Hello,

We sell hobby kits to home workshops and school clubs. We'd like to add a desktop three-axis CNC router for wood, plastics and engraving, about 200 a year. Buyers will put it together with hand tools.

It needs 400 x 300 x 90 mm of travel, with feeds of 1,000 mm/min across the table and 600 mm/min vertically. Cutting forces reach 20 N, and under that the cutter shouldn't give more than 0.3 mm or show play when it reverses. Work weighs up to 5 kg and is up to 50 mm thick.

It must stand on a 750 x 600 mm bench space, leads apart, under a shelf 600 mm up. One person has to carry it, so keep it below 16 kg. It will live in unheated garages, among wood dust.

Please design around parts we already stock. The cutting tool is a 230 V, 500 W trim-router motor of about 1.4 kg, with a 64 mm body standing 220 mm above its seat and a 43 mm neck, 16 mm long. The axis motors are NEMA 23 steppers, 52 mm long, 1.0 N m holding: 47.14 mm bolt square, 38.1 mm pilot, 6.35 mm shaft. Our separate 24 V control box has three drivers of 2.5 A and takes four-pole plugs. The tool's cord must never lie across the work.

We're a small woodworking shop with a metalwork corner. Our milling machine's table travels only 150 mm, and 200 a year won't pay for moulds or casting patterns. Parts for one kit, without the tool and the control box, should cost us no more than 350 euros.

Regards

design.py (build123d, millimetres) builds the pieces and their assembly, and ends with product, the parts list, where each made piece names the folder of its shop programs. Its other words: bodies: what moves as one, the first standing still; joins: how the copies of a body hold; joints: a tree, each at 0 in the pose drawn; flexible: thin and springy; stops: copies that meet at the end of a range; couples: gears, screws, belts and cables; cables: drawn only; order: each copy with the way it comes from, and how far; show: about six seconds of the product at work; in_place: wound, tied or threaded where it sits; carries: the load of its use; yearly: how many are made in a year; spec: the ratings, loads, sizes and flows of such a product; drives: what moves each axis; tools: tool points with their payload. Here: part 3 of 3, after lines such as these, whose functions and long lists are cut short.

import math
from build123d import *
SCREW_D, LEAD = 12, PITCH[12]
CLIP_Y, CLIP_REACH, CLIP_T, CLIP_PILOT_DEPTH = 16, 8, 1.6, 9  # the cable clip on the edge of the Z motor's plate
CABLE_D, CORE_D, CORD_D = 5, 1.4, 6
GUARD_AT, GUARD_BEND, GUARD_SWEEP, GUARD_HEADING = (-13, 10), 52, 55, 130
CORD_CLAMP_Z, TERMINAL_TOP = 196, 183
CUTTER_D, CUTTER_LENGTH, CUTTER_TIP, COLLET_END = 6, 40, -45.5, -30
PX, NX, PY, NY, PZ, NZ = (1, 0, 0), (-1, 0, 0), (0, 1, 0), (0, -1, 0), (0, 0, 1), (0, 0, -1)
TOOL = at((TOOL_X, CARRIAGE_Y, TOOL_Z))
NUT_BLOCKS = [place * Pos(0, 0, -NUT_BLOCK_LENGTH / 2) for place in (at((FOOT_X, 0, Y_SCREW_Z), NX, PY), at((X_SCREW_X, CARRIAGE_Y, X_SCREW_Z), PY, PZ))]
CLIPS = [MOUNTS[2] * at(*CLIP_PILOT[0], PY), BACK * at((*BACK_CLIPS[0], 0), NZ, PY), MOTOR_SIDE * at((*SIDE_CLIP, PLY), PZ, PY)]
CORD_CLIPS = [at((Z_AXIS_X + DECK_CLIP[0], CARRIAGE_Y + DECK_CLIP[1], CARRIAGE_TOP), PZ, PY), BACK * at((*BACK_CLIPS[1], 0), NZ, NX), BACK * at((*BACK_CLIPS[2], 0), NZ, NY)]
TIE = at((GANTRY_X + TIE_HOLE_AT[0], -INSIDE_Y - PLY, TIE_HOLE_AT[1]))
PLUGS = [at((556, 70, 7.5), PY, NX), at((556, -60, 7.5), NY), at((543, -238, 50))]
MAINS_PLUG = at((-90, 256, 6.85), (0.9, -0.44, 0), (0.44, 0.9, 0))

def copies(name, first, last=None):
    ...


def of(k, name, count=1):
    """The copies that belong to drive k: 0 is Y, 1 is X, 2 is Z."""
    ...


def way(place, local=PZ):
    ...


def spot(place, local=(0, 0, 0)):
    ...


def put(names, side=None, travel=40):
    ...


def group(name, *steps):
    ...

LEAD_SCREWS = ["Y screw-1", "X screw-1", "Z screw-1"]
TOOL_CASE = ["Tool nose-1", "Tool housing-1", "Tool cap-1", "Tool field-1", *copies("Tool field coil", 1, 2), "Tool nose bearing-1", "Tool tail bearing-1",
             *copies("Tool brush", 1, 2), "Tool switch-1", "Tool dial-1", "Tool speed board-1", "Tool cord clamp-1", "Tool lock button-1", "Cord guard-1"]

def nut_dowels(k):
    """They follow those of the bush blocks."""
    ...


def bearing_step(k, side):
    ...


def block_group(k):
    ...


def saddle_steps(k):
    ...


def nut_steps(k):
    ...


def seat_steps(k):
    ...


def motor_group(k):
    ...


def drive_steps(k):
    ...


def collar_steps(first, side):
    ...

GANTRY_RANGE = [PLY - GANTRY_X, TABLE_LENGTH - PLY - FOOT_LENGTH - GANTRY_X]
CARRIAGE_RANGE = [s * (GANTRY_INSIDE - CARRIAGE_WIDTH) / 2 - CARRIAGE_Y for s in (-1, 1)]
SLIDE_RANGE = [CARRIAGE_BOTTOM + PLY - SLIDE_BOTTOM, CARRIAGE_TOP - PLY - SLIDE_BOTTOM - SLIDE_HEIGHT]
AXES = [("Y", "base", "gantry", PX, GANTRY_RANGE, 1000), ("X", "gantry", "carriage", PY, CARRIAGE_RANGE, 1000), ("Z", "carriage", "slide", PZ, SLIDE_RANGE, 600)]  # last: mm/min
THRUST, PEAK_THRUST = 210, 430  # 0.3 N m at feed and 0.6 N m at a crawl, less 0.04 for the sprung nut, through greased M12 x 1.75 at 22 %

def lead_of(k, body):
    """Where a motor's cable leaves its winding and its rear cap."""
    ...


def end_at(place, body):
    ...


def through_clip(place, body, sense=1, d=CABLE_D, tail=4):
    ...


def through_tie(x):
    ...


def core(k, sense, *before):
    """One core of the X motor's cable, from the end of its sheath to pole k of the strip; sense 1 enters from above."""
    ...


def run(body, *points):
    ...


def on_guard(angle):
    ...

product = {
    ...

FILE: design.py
    "stops": [{"joint": joint, "at": end, "between": pair} for joint, ends, pairs in (
        ("Y", GANTRY_RANGE, (["Cross member-1", "Front plate-1"], ["Cross member-1", "Rear plate-1"])),
        ("X", CARRIAGE_RANGE, (["Cheek-1", "Motor side-1"], ["Cheek-2", "Far side-1"])),
        ("Z", SLIDE_RANGE, (["Slide plate-1", "Carriage bottom-1"], ["Slide plate-1", "Carriage top-1"]))) for end, pair in zip(ends, pairs)],
    "couples": [{"follows": f"{axis[0]} screw", "drive": axis[0], "ratio": -360 / LEAD, "between": [LEAD_SCREWS[k], f"Drive nut-{k + 1}"]} for k, axis in enumerate(AXES)],
    "drives": [
        *[{"joint": axis[0], "by": [f"Motor stator-{k}", f"Motor rotor-{k}"], "rated": THRUST, "peak": PEAK_THRUST, "speed": round(axis[5] / 60, 1), "brake": False} for k, axis in enumerate(AXES, 1)],
        {"joint": "spindle", "by": ["Tool field-1", "Tool armature-1"], "rated": 0.1, "peak": 0.25, "speed": 180000, "brake": False},
    ],
    "tools": [{"on": "Cutter-1", "at": spot(TOOL, (0, 0, CUTTER_TIP)), "payload_kg": 2}],
    "carries": [{"on": ["Table-1"], "newtons": 50}],
    # The control box stands apart and is left out. Its rails:
    #   24 V 6 A, from a switching supply, to three bipolar drivers of 2.5 A, set to 2 A a phase and eighth steps;
    #   5 V 0.3 A for their logic and the computer's parallel port;
    #   230 V 2.2 A, from a switched socket, to the trim router.
    # The mains reaches both the 24 V supply and that socket through a 30 mA residual-current breaker, a slow 4 A fuse and a two-pole contactor of 9 A.
    # The contactor's 230 V coil is fed through the latching stop button and a start button, which its own auxiliary contact bridges: a no-volt release.
    # A stop or a power cut drops it, and it stays out until start is pressed; releasing the stop button starts neither the tool nor the drives.
    # A second auxiliary contact opens the stop input (pin 10 of the parallel port) whenever the contactor is out: the computer then
    # ends the program and takes the drivers' enable away until it is reset.
    # The box has the earth: on the machine, the motors are on safe low voltage and the tool is double insulated.
    # Y, X and Z motor: drivers 1, 2 and 3, each by a white 4 x 0.5 mm2 cable and a keyed green plug of 12 A (Motor plug-1, -2, -3).
    # The X motor's own lead ends at the terminal strip on the gantry side, where its four cores meet those of that cable.
    # The Z motor's plug rides on the gantry, and meets an extension lead of the box.
    # Trim router: its own switch and triac board, by the black 2 x 0.75 mm2 cord and the mains plug. The cord has a slack for each axis:
    #   Z: a belly between the tool and Cord clip-1 on the carriage, 340 long, of which the top of the stroke takes 220;
    #   X: a loop behind the gantry back, to Cord clip-2 at mid stroke, 380 long, of which either end of the stroke takes 260;
    #   Y: Cord clip-3 turns it outward past the far side, so that it drops and trails on the floor beside the table, never over it.
    # There are no brakes, encoders or limit switches, and no fan but the tool's own: the screws lock themselves, and control is open loop.
    "cables": [
        {"d": CABLE_D, "finish": "white plastic", "through": [
            *lead_of(0, "base"), *run("base", ((619, 60, 36), (0, 0.5, -0.85)), ((612, 110, 3), PY), ((582, 160, 3), NX), ((554, 125, 3), NY)), *end_at(PLUGS[0], "base")]},
        {"d": CABLE_D, "finish": "white plastic", "through": [
            *lead_of(1, "gantry"), *run("gantry", ((555, -284, 243), (0, 0.6, -0.8)), ((536, -242, 192), (-0.35, 0.45, -0.8))), *through_tie(4.5)]},
        *[{"d": CORE_D, "finish": "#7a2020 plastic", "through": core(k, 1, (spot(TIE, (4.5, y, -3)), NZ), (spot(TIE, (-5, y, -12 + k / 2)), NX))} for k, y in enumerate((-1.2, -2.2, -3.2, -4.2))],
        *[{"d": CORE_D, "finish": "white plastic", "through": core(k, -1, (spot(CLIPS[2], (CLIP_REACH, 8, 5 - k)), NX), (spot(CLIPS[2], (CLIP_REACH + 5, 14.5, 5.5 - k)), PZ))} for k in range(4)],
        {"d": CABLE_D, "finish": "white plastic", "through": [
            *through_clip(CLIPS[2], "gantry", -1, tail=8), *run("gantry", ((507, -222, 105), (0.9, -0.2, 0.3)), ((544, -231, 108), (1, -0.2, -0.25))),
            *run("base", ((631, -236, 57), (0.8, 0, -0.6)), ((688, -226, 12), (0.65, 0.55, -0.5)), ((712, -160, 3), (0.1, 1, 0)), ((685, -52, 3), NX),
                 ((618, -90, 3), (-0.5, -0.85, 0)), ((580, -150, 3), NX), ((554, -115, 3), PY)), *end_at(PLUGS[1], "base")]},
        {"d": CABLE_D, "finish": "white plastic", "through": [
            *lead_of(2, "carriage"), *run("carriage", ((510, -119, 427), (-0.2, -0.55, -0.8))), *through_clip(CLIPS[0], "carriage"),
            *run("carriage", ((515, -130, 371), (1, 0.1, -0.15)), ((546, -124, 355), (0.45, 0.3, -0.85)), ((552, -100, 315), (0.1, 0.55, -0.8))),
            *run("gantry", ((564, -40, 225), (0, 0.8, -0.6)), ((564, 20, 250), PZ), ((552, -80, 312), NY)), *through_clip(CLIPS[1], "gantry"),
            *run("gantry", ((545, -228, 290), (0, -0.45, -0.9)), ((540, -234, 196), (-0.1, 0.2, -1))), *through_tie(11),
            *run("gantry", ((533, -227, 90), (0.25, -0.3, -0.9))), *end_at(PLUGS[2], "gantry")]},
        {"d": CORD_D, "finish": "black rubber", "through": [
            *[["slide", spot(TOOL, (*GUARD_AT, z)), PZ] for z in (TERMINAL_TOP, CORD_CLAMP_Z)], on_guard(0), on_guard(GUARD_SWEEP / 2), on_guard(GUARD_SWEEP),
            *run("slide", ((351, -52, 453), (0.05, 0.95, -0.3)), ((362, -35, 442), (0.75, 0.35, -0.55)), ((395, -38, 405), (0.85, 0.1, -0.5))),
            *run("carriage", ((431, -22, 378), (0.65, 0.45, -0.6)), ((444, -8, 337), NZ), ((429, -32, 308), (-0.55, -0.85, 0)), ((414, -56, 335), PZ), ((444, -59, 364), PX)),
            *through_clip(CORD_CLIPS[0], "carriage", -1, CORD_D),
            *run("carriage", ((520, -53, 373), (1, 0.25, 0)), ((570, -18, 338), (0.35, 0.45, -0.8))),
            *run("gantry", ((580, 14, 242), (0, 0.15, -1)), ((564, 39, 211), (-0.55, 0.8, 0)), ((546, 62, 242), (-0.1, 0, 1))), *through_clip(CORD_CLIPS[1], "gantry", d=CORD_D),
            *run("gantry", ((543, 92, 328), PY), ((543, 121, 299), NZ), ((543, 146, 210), (0, 0.5, -0.85))), *through_clip(CORD_CLIPS[2], "gantry", d=CORD_D),
            *run("gantry", ((535, 245, 160), (-0.35, 0.6, -0.7)), ((505, 275, 60), (-0.3, 0.2, -1)), ((440, 295, 3), (-1, 0.1, 0))),
            *run("base", ((110, 300, 3), (-1, -0.5, 0)), ((20, 238, 3), (-1, -0.15, 0))), *end_at(MAINS_PLUG, "base")]},
    ],
    # Lower X blocks and far collars are tightened last, after each axis has been run to its ends; here they go in tight
    "order": [
        *[block_group(k) for k in range(8)],
        *[motor_group(k) for k in range(3)],
        *[group(name, put(of(k, "Nut block")), put(nut_dowels(k), way(NUT_BLOCKS[k], NY), 20), *nut_steps(k)) for k, name in enumerate(["Y nut", "X nut"])],
        group("lower saddle", *saddle_steps(0)),
        group("upper saddle", *saddle_steps(1), put(copies("Holder dowel", 1, 2), NX, 15), *nut_steps(2)),
        group("slide", put("Slide plate-1"), put("@upper saddle", PX), put(copies("Saddle screw", 3, 4), NX), put("Z screw-1", PZ, 140)),
        group("holder", put("Holder plate-1"), put("Tool clamp-1", NX, 20), put(copies("Clamp screw", 1, 2), PX), put("Near gusset-1", NY, 20), put(copies("Box screw", 21, 24), NY),
              put("Far gusset-1", PY, 20), put(copies("Box screw", 25, 28), PY)),
        group("carriage floor", put("Carriage bottom-1"), bearing_step(5, PZ), put(copies("Z shaft", 1, 2), PZ, 20)),
        group("carriage roof", put("Carriage top-1"), *seat_steps(2)),
        group("carriage", put("Carriage back-1"), *[put(f"@block {k}", PX, 20) for k in range(5, 9)], put("@X nut", PX), put(copies("Carriage bolt", 1, 20), NX),
              put("@carriage floor", NX, 20), put(copies("Box screw", 1, 2), PX), put("@lower saddle", PZ, 150), put("@slide", PZ, 210), put("@carriage roof", PZ), put(copies("Box screw", 3, 4), PX),
              put("Cheek-1", NY, 20), put(copies("Box screw", 5, 12), NY), put("Cheek-2", PY, 20), put(copies("Box screw", 13, 20), PY), put(copies("Saddle screw", 1, 2), NX),
              put("Cord clip-1", PZ, 15), put("Clip screw-4", PZ, 20), *drive_steps(2), put("Cable clip-1", PX, 15), put("Clip screw-1", PX, 20), put("X screw-1", NY, 400)),
        group("far side", put("Far side-1"), bearing_step(4, NY), put("@block 3", NY, 20), put("@block 4", NY, 20), put(copies("Foot bolt", 9, 16), PY)),
        group("cross member", put("Cross member-1"), put("@Y nut", NZ, 20), put(copies("Foot bolt", 17, 20), PZ)),
        group("gantry", put("Motor side-1"), *seat_steps(1), put("@block 1", PY, 20), put("@block 2", PY, 20), put(copies("Foot bolt", 1, 8), NY),
              put("@cross member", PY, 20), put(copies("Frame screw", 9, 12), NY), put(copies("X shaft", 1, 2), PY, 20), put("@carriage", PY, 450), put("@far side", PY),
              put(copies("Frame screw", 13, 16), PY), put("Gantry back-1", PX, 20), put(copies("Frame screw", 17, 24), PX), *drive_steps(1),
              put(["Cable clip-2", *copies("Cord clip", 2, 3)], PX, 15), put(["Clip screw-2", *copies("Clip screw", 5, 6)], PX, 20),
              put(["Terminal strip-1", "Cable clip-3"], NY, 15), put([*copies("Strip screw", 1, 2), "Clip screw-3"], NY, 20), put("Y screw-1", NX, 170)),
        group("front", put("Front plate-1"), bearing_step(3, PX)),
        put("Rear plate-1"), *seat_steps(0), put("Table-1", PZ, 20), put(copies("Frame screw", 5, 8), PZ), put(copies("Y shaft", 1, 2), NX), *collar_steps(3, PX),
        put("@gantry", NX, 580), put("@front", NX), put(copies("Frame screw", 1, 4), PZ), *collar_steps(1, NX), *drive_steps(0),
        put("@holder", NX), put(copies("Holder bolt", 1, 4), NX), put([*TOOL_CASE, "Tool armature-1", "Collet nut-1", "Collet-1"], PZ, 260),
        put("Washer-1", NY, 10), put("Pinch bolt-1", NY, 110), *[put(name, PY, 20) for name in ("Washer-2", "Disc spring-1", "Disc spring-2", "Pinch nut-1")], put("Cutter-1", NZ, 25),
        {"put": ["Cable tie-1"], "in_place": "tied"}, put([*copies("Motor plug", 1, 3), "Mains plug-1"], PZ, 20),
    ],
    "show": [
        {"move": {"Z": 45, "Y": -60}, "seconds": 0.8},
        {"move": {"Y": -300, "X": 10, "spindle": 1440}, "seconds": 1.2},
        {"move": {"Z": -32, "spindle": 2880}, "seconds": 0.7},
        {"move": {"X": 210, "spindle": 4680}, "seconds": 1, "steady": True},
        {"move": {"Y": -80, "spindle": 6480}, "seconds": 1, "steady": True},
        {"move": {"X": 10, "spindle": 8280}, "seconds": 1, "steady": True},
        {"move": {"Z": 0, "Y": 0, "X": 0, "spindle": 9360}, "seconds": 0.8},
    ],
    "spec": {
        "grams": 12500,
        "volts": 230, "watts": 500,
        "loads": [{"on": "Cutter-1", "newtons": 20, "way": [1, 0, 0], "at": spot(TOOL, (0, 0, CUTTER_TIP))}],
        "mates": [["Motor plate-1", "NEMA 23"]],
    },
}
